Hand-over after visiting the integrator that equips walking-therapy rooms, one hospital at a time.

They need a lower limb rehabilitation exoskeleton carried by a wheeled frame. Patients relearning to walk after a stroke or spinal injury step over the ordinary floor in it, while one therapist follows and steers. They expect to take 60 a year.

- Patients are 1.55 to 1.85 m tall, 320 to 460 mm across the hips and up to 100 kg. They follow one another through the day, so refitting must need no tools.
- The machine must be able to carry a patient's whole weight. With half of it carried, the pelvis must still rise and fall through 40 mm in all.
- Hips and knees are powered: 40 N m lasting and 82 N m in short peaks, up to 120 deg/s at the hip and 180 deg/s at the knee.
- The hip moves from 15 degrees back to 95 forward, the knee from straight to 100. A limp foot must not drag its toes.
- Patients press down on each handgrip with up to 400 N. The therapist may lean 300 N on whatever steers the machine.
- Rolling straight, it passes a door 1,000 mm wide and 2,000 high. It parks in a 1,700 mm bay and weighs at most 110 kg.
- It walks for an hour away from the mains.
- Patient and therapist can each stop it, without relying on software. Losing power must drop neither patient nor leg, and staff must then be able to free the patient.
- The integrator supplies the therapist's touch computer: 230 x 150 x 16 mm, 24 V, four M4 threads on a 75 mm square.
- It is used indoors and wiped down between patients. IEC 80601-2-78 applies.

The maker is a medical equipment firm with its own assembly, electronics and machine shop, and regular suppliers for castings, mouldings, extrusions, sheet and tube work, printing, sewing and finishing.

The designer's answer:

**Where the patient hangs**

The frame has to carry 100 kg, leave the floor free for walking and let a therapist reach the legs. An overhead gantry puts the load straight above the wheels. But a 1.85 m patient just off the floor, with a hoist and beam above, no longer passes a 2,000 mm door. Posts at both sides would pass, but they stand where the arms swing and where the therapist reaches in. I choose one column behind the patient, on a base open at the front.

The heel fixes how far back the column goes. With the longest leg it reaches 605 mm behind the hip axis at toe-off. The base cover starts at 638 mm, and the column's middle stands at 750 mm.

That distance is the price. The patient gives 981 N x 0.75 m = 736 N m, and about 32 kg of machine legs and pelvis arms add 235 N m. With the carriage it is about 1 kN m. Two 40 x 60 x 2 steel uprights share it: 500 N m over 5.5 cm3, at the rivet nut holes, is about 91 MPa. The base carries it on as twist, so its cross members are closed 120 x 40 tube.

Each base leg is a flat oval tube, 40 x 80 x 1.5, in S355. A front wheel carries about 0.5 kN, 1,115 mm ahead of the cross tube. That is 560 N m over 5.3 cm3, or 106 MPa. The thin wall helps the mass limit, and the tall section makes up for it.

**Carrying weight without stopping the gait**

A rigid lift would hold the pelvis still while the legs want to raise and lower it. I therefore put the carriage on two coil springs, 14.8 N/mm together, above a screw actuator. Half of 100 kg sinks it 33 mm, which leaves 37 mm down and 53 up. The support then varies by about 300 N over 20 mm either way. Softer springs would vary less, but all 100 kg already sink it 66 of the 70 mm.

The actuator has 3,000 N and 400 mm stroke. It lifts about 1.5 kN: 100 kg of patient and 51 kg of carriage and legs. It only pushes, so it can't pull a patient down, and its screw locks itself. The hip axis goes from 800 to 1,200 mm with the carriage empty. With 100 kg on the springs, the longest leg setting still hangs 33 mm clear.

The carriage runs on two size 20 rails with its blocks 170 mm apart. The patient and legs put (736 + 235) / 0.17 / 2 = 2.9 kN on a block, against a rating of 17.8 kN. Two trussed aluminium cheeks reach forward from it to the pelvis beam, arm bar and back plate.

**One drive for four joints**

A pushrod behind the thigh is the obvious rival. With a 50 mm crank it needs 1.6 kN at mid-swing. At the ends of a 110 degree range its lever shrinks to 29 mm and the force grows to 2.9 kN. It also takes the space behind the leg. A coaxial drive has the same lever everywhere, so all four joints get one.

It is a frameless motor, 70 x 10, with a hollow size 20 strain wave reducer, 100 to 1 and 65% efficient. The motor's lasting 0.75 N m gives 0.75 x 100 x 0.65 = 49 N m. The peak of 82 N m needs 1.26 N m, or 12.1 A; the board allows 14 A for 2 s. At 180 deg/s the motor turns at 3,000 rpm, and it is rated for 3,500. The next longer motor has more torque, but its 2,400 rpm would hold the knee to 144 deg/s.

A spring-applied brake of 1.2 N m holds 120 N m at the joint. A hardened 6 mm pin in an arc slot ends the travel, metal on metal. A rod through the hollow shaft brings the output angle to the drive board, so the joint knows its position at switch-on.

The ankle needs no motor. A spring 23 mm behind its pin lifts the toe with about 8 N m when the sole is level.

**Fitting the next patient**

By common body proportions, the patients measure 380 to 453 mm from hip to knee and 442 to 527 from knee to sole. Flat slide bars with index pins give 370 to 490 and 420 to 590, in 10 mm steps. One handwheel turns a screw with opposed threads and moves both legs from 390 to 530 mm apart between the drums. At the widest setting, 25 mm remain between shank cover and base leg. Cuffs have thumb screws, grips have index pins and straps have buckles.

**What 60 a year asks of the shapes**

The frame is sawn tube and laser-cut plate, welded and powder coated. The rail seats are milled after welding, because welding pulls them out of line. Joint housings and links are milled from 6061-T6. The leg covers come in many shapes at 60 or 120 each, too few to pay for moulds, so they are sintered nylon, 2.5 mm thick and painted. The large base cover is vacuum formed ABS, and the column shells are ABS sheet bent hot.

**Power, stops and cables**

A 48 V, 12 Ah battery holds 576 Wh. It stands low in the column, with the fuses, contactors and controller above it. Two stop buttons sit on the hood and one on the hand control, whose 2.5 m lead lets it hang by the patient's hand. Each opens two loops, and either loop cuts the legs' supply, the gate drivers, the brake current and the lift, with no processor involved. For rescue, a held button frees the brakes from a separate battery, and a 6 mm key winds the lift down.

One hybrid cable serves each leg. It hangs in a loop between column and carriage, passes a connector at the cheek's lower edge, and has slack at hip and knee.

**Order of building**

The welded base comes first, then its cover, the column, the lift and the electrics. Each leg is built and tested on the bench, then hung on its slider with four screws and two dowels and plugged in. For service the arm bar comes off first, as it covers the upper two screws; then the leg comes off the same way. Arm bar, back plate and harness go on last.

**Check against the brief**

- Sizes of patient: hips met, with 390 to 530 mm between the drums for 320 to 460. The legs fit by common proportions, but the shortest thigh has only 10 mm to spare, so the settings are to be checked against measured patients before release.
- Refitting without tools: met, by handwheel, index pins, thumb screws and buckles.
- 100 kg carried: rails, uprights and actuator have margin by calculation; the whole path is to be load tested.
- Pelvis movement of 40 mm: met, 37 down and 53 up at half weight.
- 40 N m lasting: to be tested. Shut in its drum, I expect the motor to give only about 41.
- 82 N m peak: met by motor, reducer and board up to an estimated 170 deg/s, so the knee misses it at its full speed. It won't raise a limp, straight leg of the heaviest patient to level: the patient's 16 kg at 0.44 m and the machine's 11 kg at about 0.5 m ask 123 N m, so the knee must bend first. With the thigh level and the shank hanging, both thighs' 13 kg at 0.2 m and the 14 kg from the knee down at 0.45 m still ask 87 N m, so it must bend past a right angle. The shank's reach makes up the other 123 - 87 = 36 N m. With the knee at its limit of 100, the level thigh asks 87 - 36 x sin 10 = 81 N m, but at 95 degrees forward it is 87 x sin 95 - 36 x sin 5 = 84, so such a leg stops a few degrees short of the 95 asked for; how far it really rises is to be tested. This miss stays open: the hip needs a stronger drive, unless the integrator accepts the smaller lift. Will the integrator accept that, and 170 deg/s at this peak?
- Speeds: met at the hip, where 120 deg/s takes 2,000 of the rated 3,500 rpm. The knee's 3,000 rpm is within the motor's rating at 48 V, but leaves little voltage to spare, so it is to be tested on a nearly empty battery. At the motor's rated torque it needs more than 3,000 / 3,500 x 48 = 41 V, as the windings' own voltage drop doesn't shrink with speed; if the pack can't hold that until it is empty, pack or motor must change.
- Joint ranges: hip met by its stops, 21 back and 108 forward, but missed by its drive with the heaviest limp leg, as above; knee to be tested, 112 by its stops, with the leg forward. Behind the patient the base limits how hip and knee combine. With the shortest thigh, the calf strap touches the thigh cuff at full bend, and as drawn its buckle does so at little over the 100 degrees asked for. So the controller stops the knee at 100; whether strap and cuff stay apart there on real legs, or the calf buckle must move, is to be tested; a lower limit would miss the brief. Nothing tells it the leg length, so behind the patient it reckons with the longest. Until the thigh is 10 degrees forward, it keeps 490 x sin(hip) + 530 x sin(hip + knee) below 500 mm, with the hip's angle counted backward and the first term never below zero. Ankle and heel add at most 110 mm, which leaves 28 mm to the base cover. From 10 degrees on the knee may bend to 100, and a toe pressed right down then reaches furthest, 163 mm behind the ankle. With the shortest thigh and the longest shank that makes 530 - 370 x sin 10 + 163 = 629 mm, which leaves 23 mm to the column's cover.
- Toe lift: to be tested with stiff ankles.
- Grips, 400 N: about 110 MPa in the tube at an index hole; the assembly is to be tested. IEC 60601-1 asks for 2.5 on tensile strength. Aluminium would reach only 215 / 110 = 2.0, so the tubes are stainless steel 304, with 500 / 110 = 4.5.
- Steering handle, 300 N: 22 MPa in its posts when pressed in the middle. Leaning on one end puts 750 N on one post, and 750 N x 0.22 m = 165 N m twists the tie plate that it stands on. With 8 mm that would be 172 MPa in shear, and the steel would yield, so the plate is 12 mm thick, for 81 MPa. The post itself then takes 110 MPa; its screwed foot is to be tested.
- Door: met, 894 mm over the wheel nuts and at most 1,767 high. Castors swung sideways reach 1,056, so nobody should reverse in a doorway.
- Bay: met, 1,524 mm.
- Mass: not yet shown. Adding up the groups gives about 100 kg, above my 85 kg budget and too near the 110 allowed to rest on an estimate; it is to be totalled part by part, and the first machine weighed.
- One hour: met, 576 Wh / 400 W = 1.4 h.
- Stops and rescue: provided; to be tested. Without the reducer's friction, the brakes' 120 N m falls just short of holding that straight leg level. Stronger brakes could overload the reducer, which stands 147 N m only for a moment. So above 60 degrees at the hip the controller keeps every patient's knee bent by at least 60. Of the straight leg's 123 N m, 36 come from the shank's reach beyond the knee, so the brakes then hold 120 against at most 87 x sin 105 + 36 x sin 45 = 110 N m.
- Touch computer: met, the hood has room for its 230 x 150 mm and four M4 screws on a 75 mm square, and the converter gives 24 V.
- Wiping: to be tested; the fabric pads are the doubtful part. Bare fabric would soak, so they have sealed covers of coated fabric, which are warmer, and the straps are coated webbing, whose hold in the buckles is to be tested.
- IEC 80601-2-78: assessment to be done.

The lift doesn't go down to a seat, so a patient must first be helped to stand. A standing hoist needs legs that bear weight, so until the harness holds the patient, and again before it is opened, a hoist with a walking sling must; its fit between the base legs, and the sling's under the harness, are to be tried.

Next:

1. Try the hoist and its sling with the machine; this holds up the release.
2. Get the integrator's answers on hip and knee, which hold it up too: a no means other drives there, which the model that follows doesn't have.

design.py (build123d, millimetres) builds the pieces and their assembly, and ends with product, the parts list, where each made piece names the folder of its shop programs. Its other words: bodies: what moves as one, the first standing still; joins: how the copies of a body hold; joints: a tree, each at 0 in the pose drawn; stops: copies that meet at the end of a range; couples: gears, screws, belts and cables; rolls: how it runs on the floor; springs: their two ends; cables: drawn only; order: each copy with the way it comes from, and how far; show: about six seconds of the product at work; along: threaded on before the wire is fixed; bends: pressed aside as the other moves; carries: the load of its use; yearly: how many are made in a year; spec: the ratings, loads, sizes and flows of such a product; drives: what moves each axis; tools: tool points with their payload. Part 1 of 6:

FILE: design.py
"""Lower limb rehabilitation exoskeleton: two powered legs on a lifting column and a wheeled base.

x points to the wearer's left, y to the rear, z up; the hip axis lies over y = 0.
Joints and links are drawn in a joint frame: z along the axis, away from the wearer, y up the link.
"""

import functools
import math
from collections import defaultdict, namedtuple
from contextlib import contextmanager

from build123d import *


RIGHT, LEFT = SIDES = (-1, 1)
SIDE_NAME = {RIGHT: "right", LEFT: "left"}

# ---- axes and pose
HIP_Z = 853
HIP_X, KNEE_X = 220, 214  # inner faces of the drums
THIGH_LENGTH, SHANK_LENGTH = 400, 380  # axis to axis, as set
HIP_RANGE, KNEE_RANGE, ANKLE_RANGE = (-21, 108), (-2, 112), (-25, 15)  # flexion; toe up
HIP_HEIGHTS = (800, 1200)  # with the carriage empty; under 100 kg the longest leg, 1100, still hangs 33 off the floor
FLOAT_TRAVEL = (-70, 20)  # from where the springs hold the empty carriage; 100 kg take it down 66
WIDTH_TRAVEL = (-25, 45)  # each side, for wearers 320 to 460 across the hips; a finger's room stays between shank and base leg
POSE = {RIGHT: (0, 11, 11), LEFT: (19, 10, -9)}  # hip, knee, ankle

# ---- metric screws: pitch, tap drill, clearance hole, heads and key
PITCH = {3: 0.5, 4: 0.7, 5: 0.8, 6: 1, 8: 1.25, 10: 1.5, 12: 1.5}
TAP_DRILL = {3: 2.5, 4: 3.3, 5: 4.2, 6: 5, 8: 6.8, 10: 8.5, 12: 10.5}
CLEARANCE = {3: 3.4, 4: 4.5, 5: 5.5, 6: 6.6, 8: 9, 10: 11}
CAP_HEAD = {3: 5.5, 4: 7, 5: 8.5, 6: 10, 8: 13, 10: 16}  # ISO 4762
BUTTON_HEAD = {3: (5.7, 1.65), 4: (7.6, 2.2), 5: (9.5, 2.75), 6: (10.5, 3.3), 8: (14, 4.4), 10: (17.5, 5.5)}  # ISO 7380
HEX_KEY = {3: 2, 4: 2.5, 5: 3, 6: 4, 8: 5, 10: 6}
HEX_HEAD = {12: (18, 7.5)}  # ISO 4017
LOCK_NUT = {10: (16, 8.4, 11.4)}  # ISO 7040: across flats, hexagon, height
WASHER = {6: (6.4, 18, 1.6), 8: (8.4, 24, 2)}  # large washers: bore, outside, thickness
P_CLIP = {6: (10, 1.2, 11, 4), 18: (12, 1.4, 17, 5)}  # width, thickness, from the cable to the screw, its thread
CLIP_GAP = 0.2
STANDOFF = {3: (5.5, 6, 6)}  # across flats, stud, depth of thread
RIVET_NUT_HOLE, RIVET_NUT_HEAD = 7, 1  # M5
SET_SCREW_L, THUMB_SCREW_L = 8, 12
TAPPING_PILOT = 2.3  # for 2.9 screws in nylon
LEAD_IN = 0.5
SKIN = 2.5  # wall of the printed covers

# ---- base
LEG_X, LEG_Z = 400, 205
LEG_W, LEG_H, LEG_WALL = 40, 80, 1.5
LEG_FRONT, LEG_REAR = -480, 870
PLUG_HEAD, PLUG_DEPTH, PLUG_PLAY = 7, 18, 0.4
CROSS_Y, CROSS_W, CROSS_H, CROSS_WALL = 750, 120, 40, 2  # at toe-off the heel of the longest leg is 605 behind the hip axis
FORK_T, FORK_L, FORK_Y = 3, 100, -425
SADDLE_H, SADDLE_T = 26, 5
FRONT_SADDLE_L, REAR_SADDLE_L = 220, 56
MOUNT_Z = LEG_Z - LEG_H / 2 - SADDLE_T  # underside of the saddles
MOUNT_PITCH, FORK_PITCH = 20, 80
WHEEL_D, WHEEL_W, AXLE_D = 150, 32, 12
CASTOR_Y, CASTOR_D, CASTOR_W, CASTOR_TRAIL, CASTOR_COLLAR = LEG_REAR - 30, 125, 86, 40, 6
CASTOR_STEM_D, CASTOR_STEM_PITCH, WELD_NUT_FLATS, WELD_NUT_H, WELD_NUT_ROOM = 12, 1.75, 19, 10, 23  # DIN 929
DECK_W, DECK_L, DECK_T, FOOT_T = 256, 108, 10, 8
DECK_HOLES = [(s * x, y) for s in SIDES for x in (50, 116) for y in (-44, 44)]
DECK_Z = LEG_Z + CROSS_H / 2
BULKHEAD_T, BULKHEAD_LAND = 2, 4
CROSS_X = (DECK_W / 2 + BULKHEAD_T, LEG_X - LEG_W / 2)
BASE_COVER_W, BASE_COVER_L, BASE_COVER_H, BASE_COVER_R, BASE_COVER_Y = 734, 305, 48, 45, CROSS_Y + 41
BASE_COVER_WALL, BASE_COVER_DRAFT, BASE_COVER_EDGE, BASE_COVER_SEAM = 2.7, 4, 8, 0.8
BASE_COVER_HOLES = [(s * 290, CROSS_Y + y) for s in SIDES for y in (-35, 35)]
COVER_POST_D = 10

# ---- column
UPRIGHT_X, UPRIGHT_W, UPRIGHT_D, UPRIGHT_WALL, TUBE_R = 85, 40, 60, 2, 5
UPRIGHT_Z0, UPRIGHT_Z1 = DECK_Z + DECK_T + FOOT_T, 1330
UPRIGHT_FRONT, UPRIGHT_REAR = CROSS_Y - UPRIGHT_D / 2, CROSS_Y + UPRIGHT_D / 2
TIE_T, TIE_H, TIE_W = 12, 50, 180  # leaning on one end of the handle twists it with 165 N m
RAIL_STRIP_W, RAIL_STRIP_T, RAIL_SEAT_T = 25, 8, 6
RAIL_SEAT = UPRIGHT_FRONT - RAIL_SEAT_T
CLIP_POST_X, CLIP_POST_Z, CLIP_POST_L = 95, 542, 30
COLUMN_W, COLUMN_FRONT, COLUMN_REAR, COLUMN_WALL = 276, CROSS_Y - 98, CROSS_Y + 172, 2.5
COLUMN_R_FRONT, COLUMN_R_REAR = 40, 60
COLUMN_Z0, COLUMN_Z1 = LEG_Z + BASE_COVER_H + 1, UPRIGHT_Z1 + 40
SHELL_SCREW_Y, SHELL_SCREW_Z, SEAM = 15, (360, 1230), 0.6
SLOT_W, SLOT_Z = 24, 645  # for the cheeks and the leg cables; open at the top, so that the shell comes off
BRUSH_BACK, BRUSH_T, BRISTLE_T = 8, 4, 1.5
HOOD_H, HOOD_SLOPE, HOOD_EDGE, HOOD_LIP = 62, 14, 14, 14
HOOD_SCREW_Y = (CROSS_Y - 22, CROSS_Y + 63)
SCREEN_W, SCREEN_H, SCREEN_T, SCREEN_Y, VESA = 230, 150, 16, -32, 75  # VESA 75
STOP_BUTTON_X, STOP_BUTTON_Y, STOP_BUTTON_D = 68, 88, 22
SWITCH_AT, SOCKET_AT, RELEASE_AT = (-35, 890), (35, 890), (0, 1050)  # on the rear shell
RELEASE_D, RELEASE_TRAVEL = 16, 2.5
PENDANT_W, PENDANT_T, PENDANT_H, PENDANT_Y, PENDANT_Z = 52, 24, 140, CROSS_Y + 68, 1100
PENDANT_STOP_D, PENDANT_STOP_TRAVEL, HOOK_W, HOOK_T, HOOK_Z = 30, 4, 20, 3, (88, 128)
COIL_D, COIL_TURNS = 36, 18  # the pendant's lead is 2.5 m long
HOLSTER_H, HOLSTER_BACK, HOLSTER_SCREW_Z = 55, 9, (12, 42)
HANDLE_Z, HANDLE_X, POST_D, POST_L = 978, 55, 25, 210
HANDLE_W, HANDLE_H, HANDLE_T, HANDLE_WALL, ACCESS_D = 440, 40, 20, 2, 15
TRAY_W, TRAY_T, TRAY_Z0, TRAY_Z1, SHELF_L = 200, 4, 265, 850, 90
TRAY_SCREW_Z, CLAMP_Z, CLAMP_H, CLAMP_T, CLAMP_PAD_T, CLAMP_SQUEEZE = (560, 830), 430, 40, 2, 3, 1
TRAY_FACE = UPRIGHT_REAR + RIVET_NUT_HEAD + TRAY_T
BATTERY_W, BATTERY_D, BATTERY_H = 130, 80, 250
Unit = namedtuple("Unit", "w h d x z")  # a boxed electric part with an ear at each side
CONVERTER, FUSE_HOLDER, RESCUE_BATTERY = Unit(90, 66, 32, 0, 565), Unit(50, 24, 30, 58, 678), Unit(54, 54, 38, 58, 630)
CONTACTORS = [Unit(34, 46, 52, x, 630) for x in (-11, -70)]
RESISTOR, PRECHARGE = (Unit(26, 16, 16, unit.x, 678) for unit in CONTACTORS)
PRECHARGE_RELAY = Unit(14, 30, 26, -81, 716)
EAR, EAR_T = 6, 2
CONTROLLER_W, CONTROLLER_H, CONTROLLER_Z, CONTROLLER_POST, BOARD_T = 124, 140, 772, 10, 1.6
PLUGS = {"48 V in": (43, -42), "brake resistor": (24, -42), "contactor": (10, -42), "24 V in": (-4, -42), "lift": (-26.5, 3), "pendant": (56, 15),
         "right leg": (46, 42), "screen": (0, 42), "stop buttons": (-18, 42), "left leg": (-46, 42), "second contactor": (10, -60), "precharge": (44, -62),
         "lift position": (-40, 62), "load pin": (-24, 62), "charger": (-6, 62), "charge out": (12, 62), "brake release": (36, 62)}  # on the controller board
CONTROLLER_HOLES = [(sx * 57, sy * 65) for sx in SIDES for sy in SIDES]

# ---- profile rails
Rail = namedtuple("Rail", "width height waist hole head sink top gap block_w block_l along across thread deep length holes")
LIFT_RAIL = Rail(20, 17.5, 14.6, 6, 9.5, 8.5, 30, 4.6, 44, 77.5, 36, 32, 5, 6, 740, 12)  # size 20
WIDTH_RAIL = Rail(15, 15, 11, 4.5, 7.5, 5.3, 28, 4.3, 34, 61.4, 26, 26, 4, 5, 136, 3)  # size 15
RAIL_PITCH, LIFT_RAIL_Z = 60, 952

# ---- lift and carriage, heights from the hip axis
ACTUATOR_SHUT, ACTUATOR_PIN, ACTUATOR_EYE, ACTUATOR_ROD, ACTUATOR_SLOT = 570, 10.2, 28, 25, 6.2
GEARBOX_W, GEARBOX_Z, MOTOR_OFFSET = 52, (18, 63), 46
LUG_W, LUG_T, LUG_PIN = 44, 6, 24
LOAD_PIN_L, LOAD_PIN_HEAD = 42, 14
ACTUATOR_Z = UPRIGHT_Z0 + LUG_PIN
CRANK_Y, CRANK_Z = CROSS_Y - MOTOR_OFFSET, ACTUATOR_Z + sum(GEARBOX_Z) / 2  # a 6 mm key lowers the lift by hand
ROD_PIN_Z = ACTUATOR_Z + ACTUATOR_SHUT - HIP_HEIGHTS[0]
YOKE_W, YOKE_D, YOKE_H, YOKE_SEAT, YOKE_HUB, YOKE_DROP = 124, 40, 32, 2, 57, 82
YOKE_TOP = ROD_PIN_Z - YOKE_DROP
HANGER_D, HANGER_BORE, HANGER_HEAD, HANGER_FLATS, HANGER_FLANGE = 47, 43, 32, 40, (54, 4)
FLOAT_X, FLOAT_ROD_D, FLOAT_GUIDE_D, FLOAT_SPIGOT, FLOAT_THREAD, FLANGE_T = 43, 12, 24, 10, 16, 1
FLOAT_SPRING = dict(wire=4.5, outer=35, active_coils=20, free_length=226, fitted_length=192)  # 7.4 N/mm each
BRIDGE_Z = YOKE_TOP - YOKE_SEAT + FLOAT_SPRING["fitted_length"]
BRIDGE_H, BRIDGE_W, BRIDGE_REAR, TONGUE_W = 36, YOKE_W, CROSS_Y + 18, 60
BRIDGE_HOLES = [(s * 20, BRIDGE_Z + z) for s in SIDES for z in (9, 27)]
CARRIAGE_W, CARRIAGE_T, CARRIAGE_Z = 220, 12, (-145, 102)
CARRIAGE_REAR = RAIL_SEAT - LIFT_RAIL.top
CARRIAGE_FRONT = CARRIAGE_REAR - CARRIAGE_T
LIFT_BLOCK_Z = (-108, 62)
CHEEK_X, CHEEK_T, CHEEK_TOP, CHEEK_UNDER, CHEEK_RISER = 45, 16, 100, 60, 198
CHEEK_SCREW_Z = (-38, 70, 90)
TRUSS_WEB, TRUSS_CHORD, TRUSS_END = 12, 14, 26
CHEEK_CLIP_Y, CONNECTOR_Y, CONNECTOR_D, CONNECTOR_L = 345, CROSS_Y - 220, 18, 76
CORNER_R = 8.5  # inside corners left by a 16 mm cutter

# ---- pelvis beam and width setting, heights from the hip axis
BEAM_W, BEAM_H, BEAM_T, BEAM_Y = 554, 100, 16, 259
WIDTH_RAIL_Z, WIDTH_BLOCK_X = 30, 180
WIDTH_END = WIDTH_BLOCK_X + WIDTH_TRAVEL[1] + WIDTH_RAIL.block_l / 2
WIDTH_RAIL_X = WIDTH_END - 0.3 - WIDTH_RAIL.length / 2
DOWEL_D, DOWEL_L, DOWEL_IN, PRESS, SLIP = 6, 16, 10, 0.02, 0.03  # dowel holes are reamed so much under or over size
WIDTH_STOP_AT = (WIDTH_BLOCK_X + WIDTH_TRAVEL[0] - WIDTH_RAIL.block_l / 2 - DOWEL_D / 2, 42)
SCREW_Y, SCREW_D, SCREW_LEAD, JOURNAL_D, HANDWHEEL_X = 245, 12, 3, 8, 285  # Tr 12 x 3: the journals pass the 9 mm bore of the nuts
HANDWHEEL_D, HANDWHEEL_HUB = 63, 20
END_BLOCK_T, END_BLOCK_D, END_BLOCK_H = 16, 24, 80
NUT_L, NUT_H, NUT_PITCH, NUT_THREAD = 30, 24, 18, 7
SLIDER_T, SLIDER_W, SLIDER_NECK, SLIDER_R = 18, 46, 62, 20
SLIDER_REAR = BEAM_Y - WIDTH_RAIL.top
ARM_END = SLIDER_REAR - SLIDER_T
ARM_W, ARM_RISE, ARM_ANGLE, ARM_EDGE = 56, 82, 40, 6
ARM_HOLES = [(a * 12, b * 17) for a in SIDES for b in SIDES]

# ---- arm bar and grips
BAR_X, BAR_Y, BAR_R, BAR_W, BAR_H, BAR_WALL = 415, 270, 90, 30, 50, 3
BAR_Z = CHEEK_TOP + BAR_H / 2
BAR_PLAY, HORN_W, SLEEVE_D = 0.5, 30, 14  # the bar lies in a notch of each cheek
SOCKET_W, SOCKET_H, SOCKET_R, SOCKET_FRONT, SOCKET_REAR = 45, 65, 6, -95, 65
TENON_L, TENON_PLAY, TENON_SCREWS = 50, 0.7, (12, 38)
GRIP_TUBE_D, GRIP_TUBE_WALL, GRIP_R, GRIP_Y, GRIP_REACH, GRIP_LEAN = 25, 2.5, 65, -240, 328, 31
GRIP_IN, GRIP_BORE, GRIP_STEP, GRIP_TRAVEL, GRIP_PIN_Y, GRIP_LIFT = 70, 154, 15, 30, SOCKET_FRONT + 25, 0.5  # the index pin hangs in front of the hip drum
CORE_HEAD, CORE_TAIL, CORE_SPIGOT, CORE_GROOVE = 38, 52, 60, 6
GUIDE_D, GUIDE_RING_W, GUIDE_RING_T, GUIDE_RING_Z = 25.8, 9.7, 1.5, 39
GRIP_BUSH_D, GRIP_BUSH_L, GRIP_BUSH_FLANGE = 28, 15, (35, 1.5)
KEY_W, KEY_H, KEY_L, KEY_SEAT, KEY_SINK = 8, 7, 32, 4, 2.4  # DIN 6885
GRIP_D, GRIP_L, GRIP_CAP = 35, 220, 6
PLUNGER_THREAD, PLUNGER_PIN, PLUNGER_TRAVEL, INDEX_HOLE = 20, 6, 6, 6.1  # index plunger M12 x 1.5
GRIP_KNOB_D, GRIP_KNOB_Z = 17, (17, 48)

# ---- joint drive, along its axis from the inner face of the drum
HEAD_T, DRUM_L, CAP_Z = 13, 130, 112
RING_Z = (14, 58)
REDUCER_SEAT, REDUCER_FLANGE_D, REDUCER_FLANGE_T, REDUCER_BODY_D, REDUCER_DEPTH = 32, 95, 8, 74, 25.5  # size 20 hollow unit
REDUCER_PCD, OUTPUT_PCD, OUTPUT_D, OUTPUT_PILOT_D, INPUT_PCD, INPUT_D, INPUT_Z = 84, 46, 62, 31, 27.5, 34, 63.5
RATIO, HOLLOW_SHAFT = 100, (21, 26)
DOG_R, DOG_L, DOG_Z, DOG_SLOT, DOG_SLOT_Z = 53.5, 20, 6.5, 6.6, 6
STATOR_D, STATOR_BORE, STATOR_Z, STATOR_L, WINDING_L, ROTOR_BORE, AIR_GAP = 70, 51, 66, 10, 5, 40, 0.6
STATOR_SLOTS, ROTOR_POLES = 18, 20
ROTOR_Z = (STATOR_Z - 2, STATOR_Z + STATOR_L + 2)
CUP_SPIGOT_D, CUP_SPIGOT_L, CUP_FLANGE_D, CUP_FLANGE_Z, CUP_D, CUP_END, CUP_PCD = 80, 3, 104, 65.8, 79, 95, 94
BEARING_BORE, BEARING_D, BEARING_W, BEARING_Z = 20, 32, 7, 85  # 6804
BALL_D, RACE_D = 3.5, (23.8, 24.3)
WAVE_H, WAVE_T, WAVE_D = 1.6, 0.4, (26.4, 31.6)  # the outer ring slides in the cup against a wave washer
TAIL_D, TAIL_FLAT, TAIL_END, SHAFT_BORE = 18, 8, 114, 11
BRAKE_D, BRAKE_L, BRAKE_PCD = 71, 15, 62
LEAD_HOLE_Z, LEAD_ANGLE, HALL_ANGLE, LEAD_HOLE_D = 81.5, 120, 165, 6
ROD_D, ROD_Z, ROD_THREAD, MAGNET_D, MAGNET_T, MAGNET_Z, MAGNET_POCKET = 8, 7, 10, 6, 2.5, 111, 2
ENCODER_RING_D, ENCODER_TRACK_R = 32, 14
BOARD_POST, CAP_POST, DRIVE_BOARD_D, MOTOR_PLUG_R, HALL_PLUG = 50, 10, 104, 44, (-40, 17)
BOARD_Z = CUP_FLANGE_Z + BOARD_POST
CABLE_D, CABLE_Z = 6, 121
RELIEF_HOLE, RELIEF_FLATS, RELIEF_WALL = 11.1, 10, SKIN  # for the strain relief bushings
COVER_SCREW_Z = 36
NECK_W, NECK_TOP, NECK_R = 44, 100, 12
NECK_SCREW_Y, NECK_POCKET = (72, 90), 40
Drum = namedtuple("Drum", "d chamfer neck_w cover_screw cable_holes")
HIP_DRUM, KNEE_DRUM = Drum(135, 8, ARM_W, 120, (-22, 22)), Drum(124, 5, NECK_W, 140, (0,))

# ---- links, along the link from its upper axis
LINK_W, LINK_H, CHANNEL_W, CHANNEL_Z, FLOOR_T, LID_T = 60, 34, 40, 16, 7, 3
SLIDE_W, SLIDE_T, SLIDE_Z, INDEX_STEP = 32, 12, 25, 10
LINER_L, LINER_GAP, LINER_PLAY, PEG_D, PEG_X, PEG_Y, PIN_FROM_END = 150, 12, 0.3, 5, 15, 40, 20
LINER_ROOM, POCKET_PLAY, RAMP_OFFSET = 0.2, 0.15, 1.2
STOP_SLOT_W, OVERRUN = 11.5, 0.5  # the stop screw touches only the slot's ends, so far past the last index holes
PIN_SEAT = SLIDE_W / 2 + 0.5 + PLUNGER_THREAD
COVER_Z, COVER_SEAM, PANEL_Z, PANEL_END, PANEL_R = (-4, 96), 44, 76, 6, 32
COVER_DEPTH, COVER_R, COVER_EDGE, BOSS_X, BOSS_D = (88, 95, 86), (13, 24), 6, 37, 9
FRONT_SCREW_X, FRONT_SCREW_Z, FRONT_SCREW_L = 44.5, 14, 20
STEM_D, STEM_TOP, STEM_TAIL, STEM_POCKET, STEM_SCREW_Z = 40, 64, 12, 38, (36, 54)
Link = namedtuple("Link", "name drum swing start end foot travel cover bosses screws cuff cuff_way")
THIGH = Link("thigh", HIP_DRUM, HIP_RANGE, -74, -268, NECK_TOP - NECK_POCKET - THIGH_LENGTH, (-30, 90), (-69, -328), (-112, -204), (-98, -245), -238, 1)  # 370 to 490 long
SHANK = Link("shank", KNEE_DRUM, KNEE_RANGE, -69, -294, STEM_TOP - STEM_POCKET - SHANK_LENGTH, (-20, 150), (-64, -300), (-130, -232), (-104, -248), -95, -1)  # 420 to 590 to the insole
LOOP_Y = -260  # where the knee cable leaves the thigh
FINGER_GAP, SHANK_GAP = 29, 9.5  # between the covers behind the fully bent knee, and the shank's share of it

# ---- ankle and foot, from the ankle axis
ANKLE_X = KNEE_X + SLIDE_Z
ANKLE_W, ANKLE_Y, ANKLE_Z, ANKLE_R, ANKLE_EDGE, ANKLE_FLOOR = 58, (-36, 45), (-66, 20), 18, 5, 12
ANKLE_PIN_D, ANKLE_PIN_L, ANKLE_POCKET_W, ANKLE_POCKET_FRONT, ANKLE_POCKET_REAR, SPRING_WELL_D = 10, 55, 42.4, -24, 38, 24
SPUR_Y, SPUR_Z = (9, 32), (-2, 12)  # the stem bears on the toe spring by a spur
ANKLE_HOLES = [(s * x, y) for s in SIDES for x, y in ((13, -17), (20, 30))]
TOE_SPRING, TOE_SPRING_Y = dict(wire=3.5, outer=20, active_coils=9.5, free_length=67.5), 23  # 8 N m with the sole level, 15 with the toe right down
SOLE_W, SOLE_Y, SOLE_X, SOLE_R = 130, (-215, 75), -95, (28, 55)
FOOTPLATE_T, TREAD_T, INSOLE_T, GUSSET_ANGLE = 8, 6, 6, 45
HEEL_H, HEEL_T, HEEL_FRONT = 52, 4, 5
HEEL_HOLES = [(SOLE_X - 59, 14), (SOLE_X, 69), (SOLE_X + 59, 14)]
FootStrap = namedtuple("FootStrap", "y width height")
TOE_STRAP, INSTEP_STRAP, LOCK_X = FootStrap(-128, 76, 64), FootStrap(-55, 50, 92), -3
STRAP_SCREW_X, STRAP_SCREW_PITCH, STRAP_BAR = 52, 28, (12, 46, 4)

# ---- cuffs, belt and harness
WEB_T, WIDE_WEB, NARROW_WEB = 2, 50, 25
HOLDER_X, HOLDER_H, HOLDER_T, HOLDER_LID, HOLDER_KNOB = (-30, 62), 46, 17, 4, (54, -11)
HOLDER_HOLES = [(a * 24, b * 19) for a in SIDES for b in SIDES]
HOLDER_LID_HOLES = [(44, s * 19) for s in SIDES]
BRACKET_H, BRACKET_T, BRACKET_R = 30, 12, 18
CUFF_SETTINGS, CUFF_INDEX_D, CUFF_INDEX_DEPTH = 4, 5.2, 4.5
CUFF_X, CUFF_R, CUFF_BEND, CUFF_H, CUFF_PAD_T, CUFF_SHELL_T, CUFF_SHELL_H, CUFF_BUCKLE = 112, 78, 60, 92, 8, 3, 64, -50
CUFF_SCREW_X, CUFF_DROP, CUFF_SHELL_Z = 10, 34, 18  # the strap passes below the bracket's screws
THIGH_ANCHOR_W, THIGH_ANCHOR_T, ANCHOR_EDGE, ANCHOR_SEAT, ANCHOR_LIP = 50, 6, 3, (32, 16), 7
FLAP_W, FLAP_H, FLAP_TIP, FLAP_FLAT, FLAP_SHIFT, FLAP_T = 60, 84, 16, 20, 1.5, 1
SHIN_X, SHIN_Y, SHIN_PAD_H, SHIN_PAD_T = 113, -78, 148, 12
SHIN_PLATE_W, SHIN_PLATE_H, SHIN_PLATE_T = 112, 88, 3
ANCHOR_W, ANCHOR_Z, ANCHOR_T, CALF_WEB, CALF_Z, SHIN_DOWEL_X = 90, (-44, 20), 8, 30, -24, 30
BACK_Y, BACK_T, BACK_W, BACK_Z, BACK_SCREW_Z = 121, 8, 276, (56, 412), (72, 182)
BACK_FOOT_W, BACK_NECK_W, BACK_BAR_H, WEB_SLOT, WEB_R = 140, 64, 40, 8, 3
BACK_PAD_Z, PAD_T = (192, 402), 10
BELT_Z, BELT_FRONT, BELT_SIDE, BELLY_H, LUMBAR_H, BELT_SLOT_X = 112, -135, 190, 138, 112, 26
BINDING_W, BINDING_T = 7, 1
SHOULDER_X, SHOULDER_Z, SHOULDER_W, SHOULDER_T, SHOULDER_R, SHOULDER_SLOT_Z = 112, 545, 52, 8, 90, 392
CHEST_Y, CHEST_Z, CHEST_BUCKLE_X, SHOULDER_BUCKLE_Z = -125, 390, -33, 298
BUCKLE_H, BUCKLE_GAP, LOCK_H, LOCK_BAR = 8, 3, 6, 4


# ======================================================================== features
UP = (Align.CENTER, Align.CENTER, Align.MIN)
DOWN = (Align.CENTER, Align.CENTER, Align.MAX)
X, Y, Z = Vector(1, 0, 0), Vector(0, 1, 0), Vector(0, 0, 1)


def polar(radius, angle):
    return radius * math.cos(math.radians(angle)), radius * math.sin(math.radians(angle))


def facing(point, way):
    """A place whose z points out of a face; holes and screws go in along its -z."""
    return Location(Plane(point, z_dir=way))


def circle_of(pcd, count, z, start=0, way=Z):
    return [facing((*polar(pcd / 2, start + k * 360 / count), z), way) for k in range(count)]


def lifted(places, by):
    return [place * Pos(0, 0, by) for place in places]


def drill(places, d, depth):
    with Locations(*places):
        Cylinder(d / 2, depth, align=DOWN, mode=Mode.SUBTRACT)


def tap(places, size, depth):
    """A blind tapped hole, drilled three pitches deeper than its thread."""
    drill(places, size, depth)
    drill(places, TAP_DRILL[size], depth + 3 * PITCH[size])


def lead_in(places, d):
    with Locations(*places):
        Cone(d / 2, d / 2 + LEAD_IN, LEAD_IN, align=DOWN, mode=Mode.SUBTRACT)


def dowel_seats(places, fit, depth):
    drill(places, DOWEL_D + fit, depth)
    lead_in(places, DOWEL_D + fit)


def block(xs, ys, zs, mode=Mode.ADD):
    with Locations((min(xs), min(ys), min(zs))):
        Box(*(abs(b - a) for a, b in (xs, ys, zs)), align=Align.MIN, mode=mode)


def disc(d, z0, z1, mode=Mode.ADD):
    with Locations((0, 0, z0)):
        Cylinder(d / 2, z1 - z0, align=UP, mode=mode)


def panel(xs, ys, radius, mode=Mode.ADD):
    """A rounded rectangle in a sketch, by its edges."""
    with Locations((sum(xs) / 2, sum(ys) / 2)):
        RectangleRounded(abs(xs[1] - xs[0]), abs(ys[1] - ys[0]), radius, mode=mode)


def near(vertices, *points):
    return [vertices.sort_by_distance((*point, 0))[0] for point in points]


def stepped(start, outside, inside=()):
    """Half section of a turned piece from rows of (diameter, z where it ends), with its outer corners chamfered."""
    def line(rows):
        return [p for (d, z), z0 in zip(rows, [start, *(z for _, z in rows)]) for p in ((d / 2, z0), (d / 2, z))]

    corners = line(outside) + line(inside or [(0, outside[-1][1])])[::-1]
    points = []
    for a, b, c in zip(corners[-1:] + corners, corners, corners[1:] + corners[:1]):
        back, on = Vector(a) - Vector(b), Vector(c) - Vector(b)
        if b[0] and on.cross(back).Z > 0 and min(back.length, on.length) > 2.4 * LEAD_IN:
            points += [tuple(Vector(b) + way.normalized() * LEAD_IN)[:2] for way in (back, on)]
        else:
            points.append(b)
    return points


def turn(section, mode=Mode.ADD):
    revolve(Face(Wire.make_polygon([(r, 0, z) for r, z in section])), Axis.Z, mode=mode)


Bend = namedtuple("Bend", "start end angle radius k plane")


class Strip:
    """Sheet folded along a path with rounded corners. The path is the inner face of a counter-clockwise loop on the
    plane "on"; "out" lifts the sheet off it. The flat's x runs along the path, and its y along the plane's normal."""

    def __init__(self, path, radii, thickness, on=Plane.XY, out=0):
        self.thickness, self.flats, self.bends = thickness, [], []
        points = [on.from_local_coords(p) for p in path]
        ways = [(b - a).normalized() for a, b in zip(points, points[1:])]
        angles = [math.degrees(math.atan2(a.cross(b).dot(on.z_dir), a.dot(b))) for a, b in zip(ways, ways[1:])]
        radii = radii if isinstance(radii, (list, tuple)) else [radii] * len(angles)
        setbacks = [0, *(r * math.tan(math.radians(abs(a)) / 2) for r, a in zip(radii, angles)), 0]
        x = 0
        for i, way in enumerate(ways):
            normal, run = way.cross(on.z_dir), (points[i + 1] - points[i]).length - setbacks[i] - setbacks[i + 1]
            plane = Plane(points[i] + way * (setbacks[i] - x) + normal * out, x_dir=way, z_dir=normal)
            self.flats.append((x, x + run, plane))
            x += run
            if i < len(angles):
                inner = radii[i] + out if angles[i] > 0 else radii[i] - out - thickness
                k = 0.38 if inner <= thickness else 0.43 if inner <= 3 * thickness else 0.5
                self.bends.append(Bend(x, x + math.radians(abs(angles[i])) * (inner + k * thickness), -angles[i], inner, k, plane))
                x = self.bends[-1].end
        self.length = x

    def at(self, flat, point):
        """Where a point of the piece, on the flat of that number, lies in the blank."""
        return tuple(self.flats[flat][2].to_local_coords(Vector(point)))[:2]

    def fold(self, blank):
        t, parts = self.thickness, []
        for x0, x1, plane in self.flats:
            band = Face(Wire.make_polygon([(x0, -2000), (x1, -2000), (x1, 2000), (x0, 2000)]))
            parts += [Solid.extrude(plane * face, plane.z_dir * t) for common in ShapeList([blank.face().intersect(band)]) for face in common.faces()]
        for bend in self.bends:
            axis = Axis(bend.plane.from_local_coords((bend.start, 0, t + bend.radius if bend.angle > 0 else -bend.radius)), -bend.plane.y_dir)
            cuts = []
            for k in range(9):
                x = bend.start + (bend.end - bend.start) * k / 8
                ys = sorted(v.Y for v in blank.face().intersect(Edge.make_line((x, -2000), (x, 2000))).vertices())
                cuts.append(list(zip(ys[::2], ys[1::2])))
            for spans in zip(*cuts):
                wires = [bend.plane * Wire.make_polygon([(bend.start, a, 0), (bend.start, b, 0), (bend.start, b, t), (bend.start, a, t)]) for a, b in spans]
                if all(math.dist(span, spans[0]) < 1e-4 for span in spans):
                    parts.append(Solid.revolve(Face(wires[0]), abs(bend.angle), axis if bend.angle > 0 else -axis))
                else:
                    parts.append(Solid.make_loft([wire.rotate(axis, bend.angle * k / 8) for k, wire in enumerate(wires)]))
        return parts[0].fuse(*parts[1:], tol=1e-4) if len(parts) > 1 else parts[0]


def strip_blank(strip, width, corner=0, holes=(), hole_d=0):
    """The plain blank of a strip: a rectangle with rounded corners and a few holes."""
    with BuildSketch() as blank:
        with Locations((strip.length / 2, 0)):
            Rectangle(strip.length, width)
        if corner:
            fillet(blank.vertices(), corner)
        if holes:
            with Locations(*holes):
                Circle(hole_d / 2, mode=Mode.SUBTRACT)
    return blank.sketch


def folded(strip, blank):
    with BuildPart() as sheet:
        add(strip.fold(blank))
    return sheet.part


def mirrored(part):
    with BuildPart() as other:
        add(part.mirror(Plane.YZ))
    return other.part


# ======================================================================== base
def oval_tube(width, height, wall, length):
    with BuildPart() as tube:
        with BuildSketch(Plane.XZ):
            SlotOverall(height, width, rotation=90)
            SlotOverall(height - 2 * wall, width - 2 * wall, rotation=90, mode=Mode.SUBTRACT)
        extrude(amount=length / 2, both=True)
    return tube.part


def oval_plug(width, height, wall):
    """The head stands on z = 0; the spigot is glued into the tube."""
    with BuildPart() as plug:
        with BuildSketch():
            SlotOverall(height, width, rotation=90)
        extrude(amount=PLUG_HEAD)
        fillet(plug.edges().group_by(Axis.Z)[-1], PLUG_HEAD - 1)
        with BuildSketch():
            SlotOverall(height - 2 * wall - PLUG_PLAY, width - 2 * wall - PLUG_PLAY, rotation=90)
            SlotOverall(height - 2 * wall - 4.4, width - 2 * wall - 4.4, rotation=90, mode=Mode.SUBTRACT)
        extrude(amount=-PLUG_DEPTH)
        chamfer(plug.faces().sort_by(Axis.Z)[0].outer_wire().edges(), 0.8)
    return plug.part


def make_base_leg():
    with BuildPart() as leg:
        add(oval_tube(LEG_W, LEG_H, LEG_WALL, LEG_REAR - LEG_FRONT))
        drill([facing((0, CASTOR_Y - (LEG_FRONT + LEG_REAR) / 2, -LEG_H / 2), -Z)], WELD_NUT_ROOM, LEG_W / 2)
    return leg.part


def make_leg_plug():
    return oval_plug(LEG_W, LEG_H, LEG_WALL)


def cross_member(start, end):
    with BuildPart() as tube:
        with BuildSketch(Plane.YZ.offset(start)):
            RectangleRounded(CROSS_W, CROSS_H, TUBE_R)
            RectangleRounded(CROSS_W - 2 * CROSS_WALL, CROSS_H - 2 * CROSS_WALL, TUBE_R - CROSS_WALL, mode=Mode.SUBTRACT)
        extrude(amount=end - start)
    return tube.part


def make_cross_tube():
    with BuildPart() as tube:
        add(cross_member(*CROSS_X))
        drill([Pos(x, y - CROSS_Y, CROSS_H / 2) for x, y in BASE_COVER_HOLES if x > 0], COVER_POST_D + 0.2, CROSS_H)
    return tube.part


def make_deck_tube():
    return cross_member(-DECK_W / 2, DECK_W / 2)


def make_bulkhead():
    """Is welded all round between deck tube and cross tube, and keeps their section square under the column's moment."""
    with BuildPart() as plate:
        with BuildSketch():
            RectangleRounded(CROSS_H + 2 * BULKHEAD_LAND, CROSS_W + 2 * BULKHEAD_LAND, TUBE_R)
        extrude(amount=BULKHEAD_T)
    return plate.part


COVER_POST_L = 2 * (BASE_COVER_H - BASE_COVER_WALL)


def make_cover_post():
    with BuildPart() as post:
        disc(COVER_POST_D, -COVER_POST_L / 2, COVER_POST_L / 2)
        tap([facing((0, 0, s * COVER_POST_L / 2), Z * s) for s in SIDES], 5, 8)
    return post.part


def mount_holes(pitch, y=0):
    return [facing((a * MOUNT_PITCH / 2, y + b * pitch / 2, 0), -Z) for a in SIDES for b in SIDES]


SADDLE = Strip([(-LEG_W / 2, SADDLE_T + SADDLE_H), (-LEG_W / 2, SADDLE_T), (LEG_W / 2, SADDLE_T), (LEG_W / 2, SADDLE_T + SADDLE_H)], SADDLE_T, SADDLE_T, Plane.XZ)
FORK_DROP = MOUNT_Z - WHEEL_D / 2
FORK = Strip([(LEG_W / 2, -FORK_DROP - 22), (LEG_W / 2, -FORK_T), (0.5, -FORK_T)], FORK_T, FORK_T, Plane.XZ)
FRONT_SADDLE_Y = FORK_Y + (FRONT_SADDLE_L - FORK_L) / 2


def blank_front_saddle():
    return strip_blank(SADDLE, FRONT_SADDLE_L, 4)


def blank_rear_saddle():
    return strip_blank(SADDLE, REAR_SADDLE_L, 4)


def make_front_saddle():
    with BuildPart() as saddle:
        add(SADDLE.fold(blank_front_saddle()))
        drill(mount_holes(FORK_PITCH, FORK_Y - FRONT_SADDLE_Y), 6, SADDLE_T)  # M6
    return saddle.part


def make_rear_saddle():
    with BuildPart() as saddle:
        add(SADDLE.fold(blank_rear_saddle()))
        drill([Pos(0, 0, SADDLE_T)], CASTOR_STEM_D + 1.5, SADDLE_T)
    return saddle.part


def blank_fork_half():
    with BuildSketch() as blank:
        add(strip_blank(FORK, FORK_L))
        fillet(blank.vertices().group_by(Axis.X)[0], 36)
    return blank.sketch


def make_fork_half():  # two halves edge to edge, as a fork this deep and narrow can't be bent in one
    with BuildPart() as fork:
        add(FORK.fold(blank_fork_half()))
        drill([hole for hole in lifted(mount_holes(FORK_PITCH), FORK_T) if hole.position.X > 0], CLEARANCE[6], FORK_T)
        drill([facing((LEG_W, 0, -FORK_DROP), X)], AXLE_D + 0.2, LEG_W)
    return fork.part


def deck_plate(thickness, hole_d, windows):
    with BuildPart() as plate:
        with BuildSketch():
            RectangleRounded(DECK_W, DECK_L, 6)
            for xs, half in windows:
                panel(xs, (-half, half), 8, Mode.SUBTRACT)
        extrude(amount=thickness)
        drill([Pos(x, y, thickness) for x, y in DECK_HOLES], hole_d, thickness)
    return plate.part


def make_deck():
    return deck_plate(DECK_T, 8, [((18 - DECK_W / 2, DECK_W / 2 - 18), DECK_L / 2 - 21)])


COVER_NOTCH = (CROSS_W + 4, CROSS_H + 4)
COVER_OPENING = (-DECK_W / 2 - 3, DECK_W / 2 + 3), (COLUMN_FRONT + 25 - BASE_COVER_Y, COLUMN_REAR - 45 - BASE_COVER_Y)


@functools.cache
def base_cover_form(wall=0):
    """One half of the base cover as a solid, standing on its rim; with a wall, the room inside it."""
    lean = BASE_COVER_H * math.tan(math.radians(BASE_COVER_DRAFT))
    with BuildPart() as form:
        for z, inset in ((0, wall), (BASE_COVER_H - wall, wall + lean * (1 - wall / BASE_COVER_H))):
            with BuildSketch(Plane.XY.offset(z)):
                RectangleRounded(BASE_COVER_W - 2 * inset, BASE_COVER_L - 2 * inset, BASE_COVER_R - inset)
        loft(ruled=True)
        fillet(form.edges().group_by(Axis.Z)[-1], BASE_COVER_EDGE - wall)
    return form.part


def base_cover(way):
    """way: 1 for the upper half, -1 for the lower one, which is turned over about y."""
    with BuildPart() as cover:
        add(base_cover_form())
        add(base_cover_form(BASE_COVER_WALL), mode=Mode.SUBTRACT)
        Box(2 * BASE_COVER_W, 2 * BASE_COVER_L, BASE_COVER_SEAM, mode=Mode.SUBTRACT)
        with Locations((0, CROSS_Y - BASE_COVER_Y, 0)):
            Box(2 * BASE_COVER_W, *COVER_NOTCH, mode=Mode.SUBTRACT)
        drill([Pos(x, y - BASE_COVER_Y, BASE_COVER_H) for x, y in BASE_COVER_HOLES], CLEARANCE[6], BASE_COVER_WALL)
        if way > 0:  # opening under the column
            with BuildSketch(Plane.XY.offset(BASE_COVER_H)):
                panel(*COVER_OPENING, 12)
            extrude(amount=-BASE_COVER_WALL, mode=Mode.SUBTRACT)
    return cover.part


def make_upper_base_cover():
    return base_cover(1)


def make_lower_base_cover():
    return base_cover(-1)


# ======================================================================== column but for its front shell
def rail_holes(rail):
    return [(k - (rail.holes - 1) / 2) * RAIL_PITCH for k in range(rail.holes)]


def block_holes(rail):
    return [(a * rail.along / 2, b * rail.across / 2) for a in SIDES for b in SIDES]


def make_column_foot():
    return deck_plate(FOOT_T, CLEARANCE[8], [((s * (x - 15), s * (x + 15)), 24) for s in SIDES for x in (38, UPRIGHT_X)])


def make_upright():
    with BuildPart() as tube:
        with BuildSketch(Plane.XY.offset(UPRIGHT_Z0)):
            RectangleRounded(UPRIGHT_W, UPRIGHT_D, TUBE_R)
            RectangleRounded(UPRIGHT_W - 2 * UPRIGHT_WALL, UPRIGHT_D - 2 * UPRIGHT_WALL, TUBE_R - UPRIGHT_WALL, mode=Mode.SUBTRACT)
        extrude(amount=UPRIGHT_Z1 - UPRIGHT_Z0)
        drill([facing((0, -UPRIGHT_D / 2, LIFT_RAIL_Z + z), -Y) for z in rail_holes(LIFT_RAIL)], CLEARANCE[5], UPRIGHT_WALL)
        drill([facing((0, UPRIGHT_D / 2, z), Y) for z in (CLAMP_Z, *TRAY_SCREW_Z)], RIVET_NUT_HOLE, UPRIGHT_WALL)
    return tube.part


RAIL_STRIP_X = (-LIFT_RAIL.width / 2 - 1, RAIL_STRIP_W - LIFT_RAIL.width / 2 - 1)


def make_rail_strip():
    """Is welded on the front of an upright. Both seats, their shoulders and the threads are then cut in one set-up, and are kept free of paint."""
    ends = [LIFT_RAIL_Z + s * LIFT_RAIL.length / 2 for s in SIDES]
    with BuildPart() as strip:
        block(RAIL_STRIP_X, (-RAIL_STRIP_T, 0), ends)
        block((RAIL_STRIP_X[0], LIFT_RAIL.width / 2), (-RAIL_STRIP_T, -RAIL_SEAT_T), ends, Mode.SUBTRACT)
        drill([facing((0, -RAIL_SEAT_T, LIFT_RAIL_Z + z), -Y) for z in rail_holes(LIFT_RAIL)], 5, RAIL_SEAT_T)  # M5
    return strip.part


SHELL_POST_L = COLUMN_W / 2 - COLUMN_WALL - UPRIGHT_X - UPRIGHT_W / 2


def make_shell_post():
    with BuildPart() as post:
        disc(COVER_POST_D, 0, SHELL_POST_L)
        tap([Pos(0, 0, SHELL_POST_L)], 5, 8)
    return post.part


def make_clip_post():
    with BuildPart() as post:
        disc(COVER_POST_D, 0, CLIP_POST_L)
        tap([Pos(0, 0, CLIP_POST_L)], 4, 10)
    return post.part


def make_column_head():
    """Open to the front, for the spring bridge."""
    inside = UPRIGHT_X - UPRIGHT_W / 2
    with BuildPart() as plate:
        with BuildSketch():
            panel((-inside - UPRIGHT_W - 4, inside + UPRIGHT_W + 4), (-UPRIGHT_D / 2 - 4, UPRIGHT_D / 2 + 16), 8)
            panel((-inside, inside), (-UPRIGHT_D, BRIDGE_REAR - CROSS_Y + 6), 8, Mode.SUBTRACT)
        extrude(amount=LID_T)
    return plate.part


def make_column_tie():
    with BuildPart() as plate:
        with BuildSketch():
            RectangleRounded(TIE_W, TIE_H, 4)
            with GridLocations(2 * HANDLE_X, 0, 2, 1):
                Circle(CLEARANCE[10] / 2, mode=Mode.SUBTRACT)
        extrude(amount=TIE_T)
    return plate.part


def make_actuator_lug():
    with BuildPart() as lug:
        with BuildSketch():
            panel((-LUG_W / 2, LUG_W / 2), (-LUG_PIN - 12, 11), 10)
            with Locations((0, -LUG_PIN)):
                Rectangle(2 * LUG_W, 20, align=(Align.CENTER, Align.MAX), mode=Mode.SUBTRACT)
            Circle(ACTUATOR_PIN / 2, mode=Mode.SUBTRACT)
        extrude(amount=LUG_T / 2, both=True)
    return lug.part


SHELL_X = COLUMN_W / 2 - COLUMN_WALL
FRONT_SHELL = Strip([(-SHELL_X, CROSS_Y - SEAM / 2), (-SHELL_X, COLUMN_FRONT + COLUMN_WALL), (SHELL_X, COLUMN_FRONT + COLUMN_WALL), (SHELL_X, CROSS_Y - SEAM / 2)], COLUMN_R_FRONT, COLUMN_WALL)
REAR_SHELL = Strip([(SHELL_X, CROSS_Y + SEAM / 2), (SHELL_X, COLUMN_REAR - COLUMN_WALL), (-SHELL_X, COLUMN_REAR - COLUMN_WALL), (-SHELL_X, CROSS_Y + SEAM / 2)], COLUMN_R_REAR, COLUMN_WALL)
HOOD_SCREW_Z = COLUMN_Z1 - HOOD_LIP / 2
PENDANT_LEAD_Z = 790


def blank_front_shell():
    with BuildSketch() as blank:
        Polygon((0, COLUMN_Z0), (FRONT_SHELL.length, COLUMN_Z0), (FRONT_SHELL.length, COLUMN_Z1), (0, COLUMN_Z1), align=None)
        with Locations(*[FRONT_SHELL.at(1, (s * CHEEK_X, 0, COLUMN_Z1)) for s in SIDES]):
            RectangleRounded(SLOT_W, 2 * (COLUMN_Z1 - SLOT_Z), 8, mode=Mode.SUBTRACT)
        with Locations(FRONT_SHELL.at(0, (0, CRANK_Y, CRANK_Z))):
            Circle(ACCESS_D / 2, mode=Mode.SUBTRACT)
        with Locations(*[FRONT_SHELL.at(flat, (0, CROSS_Y - SHELL_SCREW_Y, z)) for flat in (0, 2) for z in SHELL_SCREW_Z]):
            Circle(CLEARANCE[6] / 2, mode=Mode.SUBTRACT)
        with Locations(*[FRONT_SHELL.at(flat, (0, HOOD_SCREW_Y[0], HOOD_SCREW_Z)) for flat in (0, 2)], FRONT_SHELL.at(1, (0, 0, HOOD_SCREW_Z))):
            Circle(CLEARANCE[3] / 2, mode=Mode.SUBTRACT)
    return blank.sketch


def blank_rear_shell():
    def back(x, z):
        return REAR_SHELL.at(1, (x, 0, z))

    with BuildSketch() as blank:
        Polygon((0, COLUMN_Z0), (REAR_SHELL.length, COLUMN_Z0), (REAR_SHELL.length, COLUMN_Z1), (0, COLUMN_Z1), align=None)
        with Locations(*[REAR_SHELL.at(flat, (0, CROSS_Y + SHELL_SCREW_Y, z)) for flat in (0, 2) for z in SHELL_SCREW_Z]):
            Circle(CLEARANCE[6] / 2, mode=Mode.SUBTRACT)
        with Locations(*[REAR_SHELL.at(flat, (0, HOOD_SCREW_Y[1], HOOD_SCREW_Z)) for flat in (0, 2)], *[REAR_SHELL.at(2, (0, PENDANT_Y, PENDANT_Z + z)) for z in HOLSTER_SCREW_Z]):
            Circle(CLEARANCE[3] / 2, mode=Mode.SUBTRACT)
        with Locations(REAR_SHELL.at(2, (0, PENDANT_Y, PENDANT_LEAD_Z))):
            Circle(6.1, mode=Mode.SUBTRACT)  # gland M12
        with Locations(*[back(s * HANDLE_X, HANDLE_Z) for s in SIDES]):
            Circle(POST_D / 2 + 1, mode=Mode.SUBTRACT)
        with Locations(back(*SWITCH_AT)):
            Rectangle(19.2, 12.9, mode=Mode.SUBTRACT)
        with Locations(back(*SOCKET_AT), back(*RELEASE_AT)):
            Circle(8.1, mode=Mode.SUBTRACT)
        with Locations(back(0, 560), back(0, COLUMN_Z1 - 120)):  # vents
            with GridLocations(0, 12, 1, 6):
                SlotOverall(110, 5, mode=Mode.SUBTRACT)
    return blank.sketch


def make_front_shell():
    return folded(FRONT_SHELL, blank_front_shell())


def make_rear_shell():
    return folded(REAR_SHELL, blank_rear_shell())

DESK = Pos(0, (COLUMN_FRONT + COLUMN_REAR) / 2, COLUMN_Z1 + HOOD_H) * Rot(-HOOD_SLOPE, 0, 0)  # the hood's sloping top
SCREEN_HOLES = [DESK * Pos(a * VESA / 2, SCREEN_Y + b * VESA / 2, -COLUMN_WALL) * Rot(180, 0, 0) for a in SIDES for b in SIDES]
STOP_BUTTONS = [DESK * Pos(s * STOP_BUTTON_X, STOP_BUTTON_Y, 0) for s in SIDES]
HOOD_HOLES = [facing((s * COLUMN_W / 2, y, HOOD_SCREW_Z), X * s) for s in SIDES for y in HOOD_SCREW_Y] + [facing((0, COLUMN_FRONT, HOOD_SCREW_Z), -Y)]


def column_plan(inset):
    with BuildSketch() as plan:
        with Locations((0, (COLUMN_FRONT + COLUMN_REAR) / 2)):
            Rectangle(COLUMN_W - 2 * inset, COLUMN_REAR - COLUMN_FRONT - 2 * inset)
        fillet(plan.vertices().group_by(Axis.Y)[0], COLUMN_R_FRONT + COLUMN_WALL - inset)
        fillet(plan.vertices().group_by(Axis.Y)[-1], COLUMN_R_REAR + COLUMN_WALL - inset)
    return plan.sketch


def hood_form(inset, z0):
    with BuildPart() as form:
        extrude(Pos(0, 0, z0) * column_plan(inset), 3 * HOOD_H)
        split(bisect_by=Plane(DESK).offset(-inset), keep=Keep.BOTTOM)
        fillet(form.faces().sort_by(Axis.Z)[-1].edges(), HOOD_EDGE - inset)
    return form.part


def make_hood():
    with BuildPart() as hood:
        add(hood_form(0, COLUMN_Z1))
        add(hood_form(COLUMN_WALL, COLUMN_Z1 + 3), mode=Mode.SUBTRACT)
        extrude(Pos(0, 0, COLUMN_Z1) * column_plan(COLUMN_WALL), -HOOD_LIP)
        extrude(Pos(0, 0, COLUMN_Z1 + 4) * column_plan(COLUMN_WALL + 7), -HOOD_LIP - 4, mode=Mode.SUBTRACT)
        drill(HOOD_HOLES, TAPPING_PILOT, 12)
        drill(SCREEN_HOLES, CLEARANCE[4], COLUMN_WALL)
        drill([DESK * Pos(0, SCREEN_Y, 0)], 20, COLUMN_WALL)
        drill(STOP_BUTTONS, STOP_BUTTON_D + 0.4, COLUMN_WALL)
    return hood.part


HOLSTER = Pos(-COLUMN_W / 2 - HOLSTER_BACK - PENDANT_W / 2, PENDANT_Y, PENDANT_Z)
PENDANT_STOP = HOLSTER * Pos(0, 0, PENDANT_H)
HOLSTER_HOLES = [facing((HOLSTER_BACK + PENDANT_W / 2, 0, z), X) for z in HOLSTER_SCREW_Z]


def make_holster():
    with BuildPart() as holster:
        with BuildSketch(Plane.XY.offset(-SKIN)):
            RectangleRounded(PENDANT_W + 6, PENDANT_T + 6, 11)
            panel((0, PENDANT_W / 2 + HOLSTER_BACK), (-9, 9), 1)
        extrude(amount=HOLSTER_H + SKIN)
        with BuildSketch():
            RectangleRounded(PENDANT_W + 1, PENDANT_T + 1, 8.5)
        extrude(amount=HOLSTER_H, mode=Mode.SUBTRACT)
        block((-5, 5), (-PENDANT_T, 5), (-SKIN, HOLSTER_H), Mode.SUBTRACT)  # the lead slips in from the front
        drill(HOLSTER_HOLES, TAPPING_PILOT, HOLSTER_BACK - 1.5)
    return holster.part


def make_handle_post():
    with BuildPart() as post:
        disc(POST_D, 0, POST_L)
        tap([facing((0, 0, 0), -Z)], 10, 20)
        tap([Pos(0, 0, POST_L)], 8, 18)
    return post.part


HANDLE_HOLES = [facing((HANDLE_T / 2, s * HANDLE_X, 0), X) for s in SIDES]


def make_push_handle():
    with BuildPart() as handle:
        add(oval_tube(HANDLE_T, HANDLE_H, HANDLE_WALL, HANDLE_W))
        drill(HANDLE_HOLES, CLEARANCE[8], HANDLE_T)
        drill(HANDLE_HOLES, ACCESS_D, HANDLE_WALL)
    return handle.part


def make_handle_plug():
    return oval_plug(HANDLE_T, HANDLE_H, HANDLE_WALL)


def ears(unit):
    return [(s * (unit.w / 2 + EAR), 0) for s in SIDES]


def on_tray(x, z):
    return Location(Plane((x, TRAY_FACE, z), x_dir=-X, z_dir=Y))


TRAY = Strip([(TRAY_FACE, TRAY_Z1), (TRAY_FACE, TRAY_Z0), (TRAY_FACE + SHELF_L, TRAY_Z0)], TRAY_T + 1, TRAY_T, Plane.YZ)
UNITS = (CONVERTER, *CONTACTORS, FUSE_HOLDER, RESISTOR, PRECHARGE, PRECHARGE_RELAY, RESCUE_BATTERY)
UNIT_HOLES = [on_tray(unit.x, unit.z) * Pos(*ear) for unit in UNITS for ear in ears(unit)]
CONTROLLER_POSTS = [on_tray(0, CONTROLLER_Z) * Pos(*hole) for hole in CONTROLLER_HOLES]
CLAMP_X, CLAMP_Y = BATTERY_W / 2 + 0.5, BATTERY_D + CLAMP_PAD_T - CLAMP_SQUEEZE
BATTERY_CLAMP = Strip([(UPRIGHT_X + 12, 0), (CLAMP_X, 0), (CLAMP_X, CLAMP_Y), (-CLAMP_X, CLAMP_Y), (-CLAMP_X, 0), (-UPRIGHT_X - 12, 0)], [2 * CLAMP_T, CLAMP_T, CLAMP_T, 2 * CLAMP_T], CLAMP_T)


def blank_tray():
    with BuildSketch() as blank:
        add(strip_blank(TRAY, TRAY_W, 8, [TRAY.at(0, (s * UPRIGHT_X, 0, z)) for s in SIDES for z in (CLAMP_Z, *TRAY_SCREW_Z)], CLEARANCE[5]))
        for z, high in ((TRAY_Z0 + BATTERY_H / 2, BATTERY_H - 50), (CONTROLLER_Z, CONTROLLER_H - 20)):  # air for battery and controller
            with Locations(TRAY.at(0, (0, 0, z))):
                RectangleRounded(high, BATTERY_W - 36, 12, mode=Mode.SUBTRACT)
    return blank.sketch


def make_tray():
    with BuildPart() as tray:
        add(TRAY.fold(blank_tray()))
        drill(UNIT_HOLES, 4, TRAY_T)  # M4
        drill(CONTROLLER_POSTS, 3, TRAY_T)  # M3
    return tray.part


def blank_battery_clamp():
    return strip_blank(BATTERY_CLAMP, CLAMP_H, 4, [BATTERY_CLAMP.at(0, (UPRIGHT_X, 0, 0)), BATTERY_CLAMP.at(4, (-UPRIGHT_X, 0, 0))], CLEARANCE[5])


def make_battery_clamp():
    return folded(BATTERY_CLAMP, blank_battery_clamp())


def make_battery_pad():
    with BuildPart() as pad:
        Box(BATTERY_W - 20, CLAMP_H, CLAMP_PAD_T, align=UP)
    return pad.part


def make_controller_board():
    with BuildPart() as board:
        with BuildSketch():
            RectangleRounded(CONTROLLER_W, CONTROLLER_H, 3)
        extrude(amount=BOARD_T)
        drill([Pos(x, y, BOARD_T) for x, y in CONTROLLER_HOLES], 3.2, BOARD_T)
    return board.part


# ======================================================================== carriage and pelvis, about the middle of the hip axis
LIFT_BLOCKS = [Location(Plane((s * UPRIGHT_X, RAIL_SEAT, z), x_dir=Z, z_dir=-Y)) for s in SIDES for z in LIFT_BLOCK_Z]
LIFT_BLOCK_HOLES = [place * Pos(*hole, LIFT_RAIL.top + CARRIAGE_T) for place in LIFT_BLOCKS for hole in block_holes(LIFT_RAIL)]
CHEEK_HOLES = [facing((s * CHEEK_X, CARRIAGE_REAR, z), Y) for s in SIDES for z in CHEEK_SCREW_Z]
BRIDGE_SCREWS = [facing((x, CARRIAGE_FRONT, z), -Y) for x, z in BRIDGE_HOLES]
FLOAT_RODS = [Pos(s * FLOAT_X, CROSS_Y, BRIDGE_Z) for s in SIDES]
FLOAT_SHOULDER = YOKE_TOP - YOKE_SEAT + FLANGE_T - FLOAT_TRAVEL[0] - BRIDGE_Z
FLOAT_END = YOKE_TOP - YOKE_H - FLANGE_T - FLOAT_TRAVEL[1] - BRIDGE_Z
FLOAT_ROD_SECTION = stepped(FLOAT_END, [(FLOAT_ROD_D, FLOAT_SPIGOT)])
CARRIAGE_CLIPS = {s: Location(Plane((s * 28, CARRIAGE_FRONT, CARRIAGE_Z[0] + 10), x_dir=X * s, z_dir=-Y)) for s in SIDES}
CHEEK_CLIP_Z = (TRUSS_CHORD - BEAM_H) / 2


def make_carriage_plate():
    with BuildPart() as plate:
        with BuildSketch(Plane.XZ.offset(-CARRIAGE_REAR)) as face:
            panel((-CARRIAGE_W / 2, CARRIAGE_W / 2), CARRIAGE_Z, 8)
            Polygon((-TONGUE_W, CARRIAGE_Z[1]), (TONGUE_W, CARRIAGE_Z[1]), (TONGUE_W / 2, BRIDGE_Z + BRIDGE_H), (-TONGUE_W / 2, BRIDGE_Z + BRIDGE_H), align=None)
            fillet(face.vertices().filter_by(lambda v: abs(v.X) <= TONGUE_W), CORNER_R)
            panel((-52, 52), (-125, -62), 12, Mode.SUBTRACT)
            panel((-28, 28), (-40, 84), 12, Mode.SUBTRACT)
            for side in SIDES:
                panel((side * 72, side * 130), (-68, 22), 12, Mode.SUBTRACT)
        extrude(amount=CARRIAGE_T)
        drill(LIFT_BLOCK_HOLES, CLEARANCE[5], CARRIAGE_T)
        drill(CHEEK_HOLES + BRIDGE_SCREWS, CLEARANCE[8], CARRIAGE_T)
        drill(CARRIAGE_CLIPS.values(), 4, CARRIAGE_T)  # M4
    return plate.part
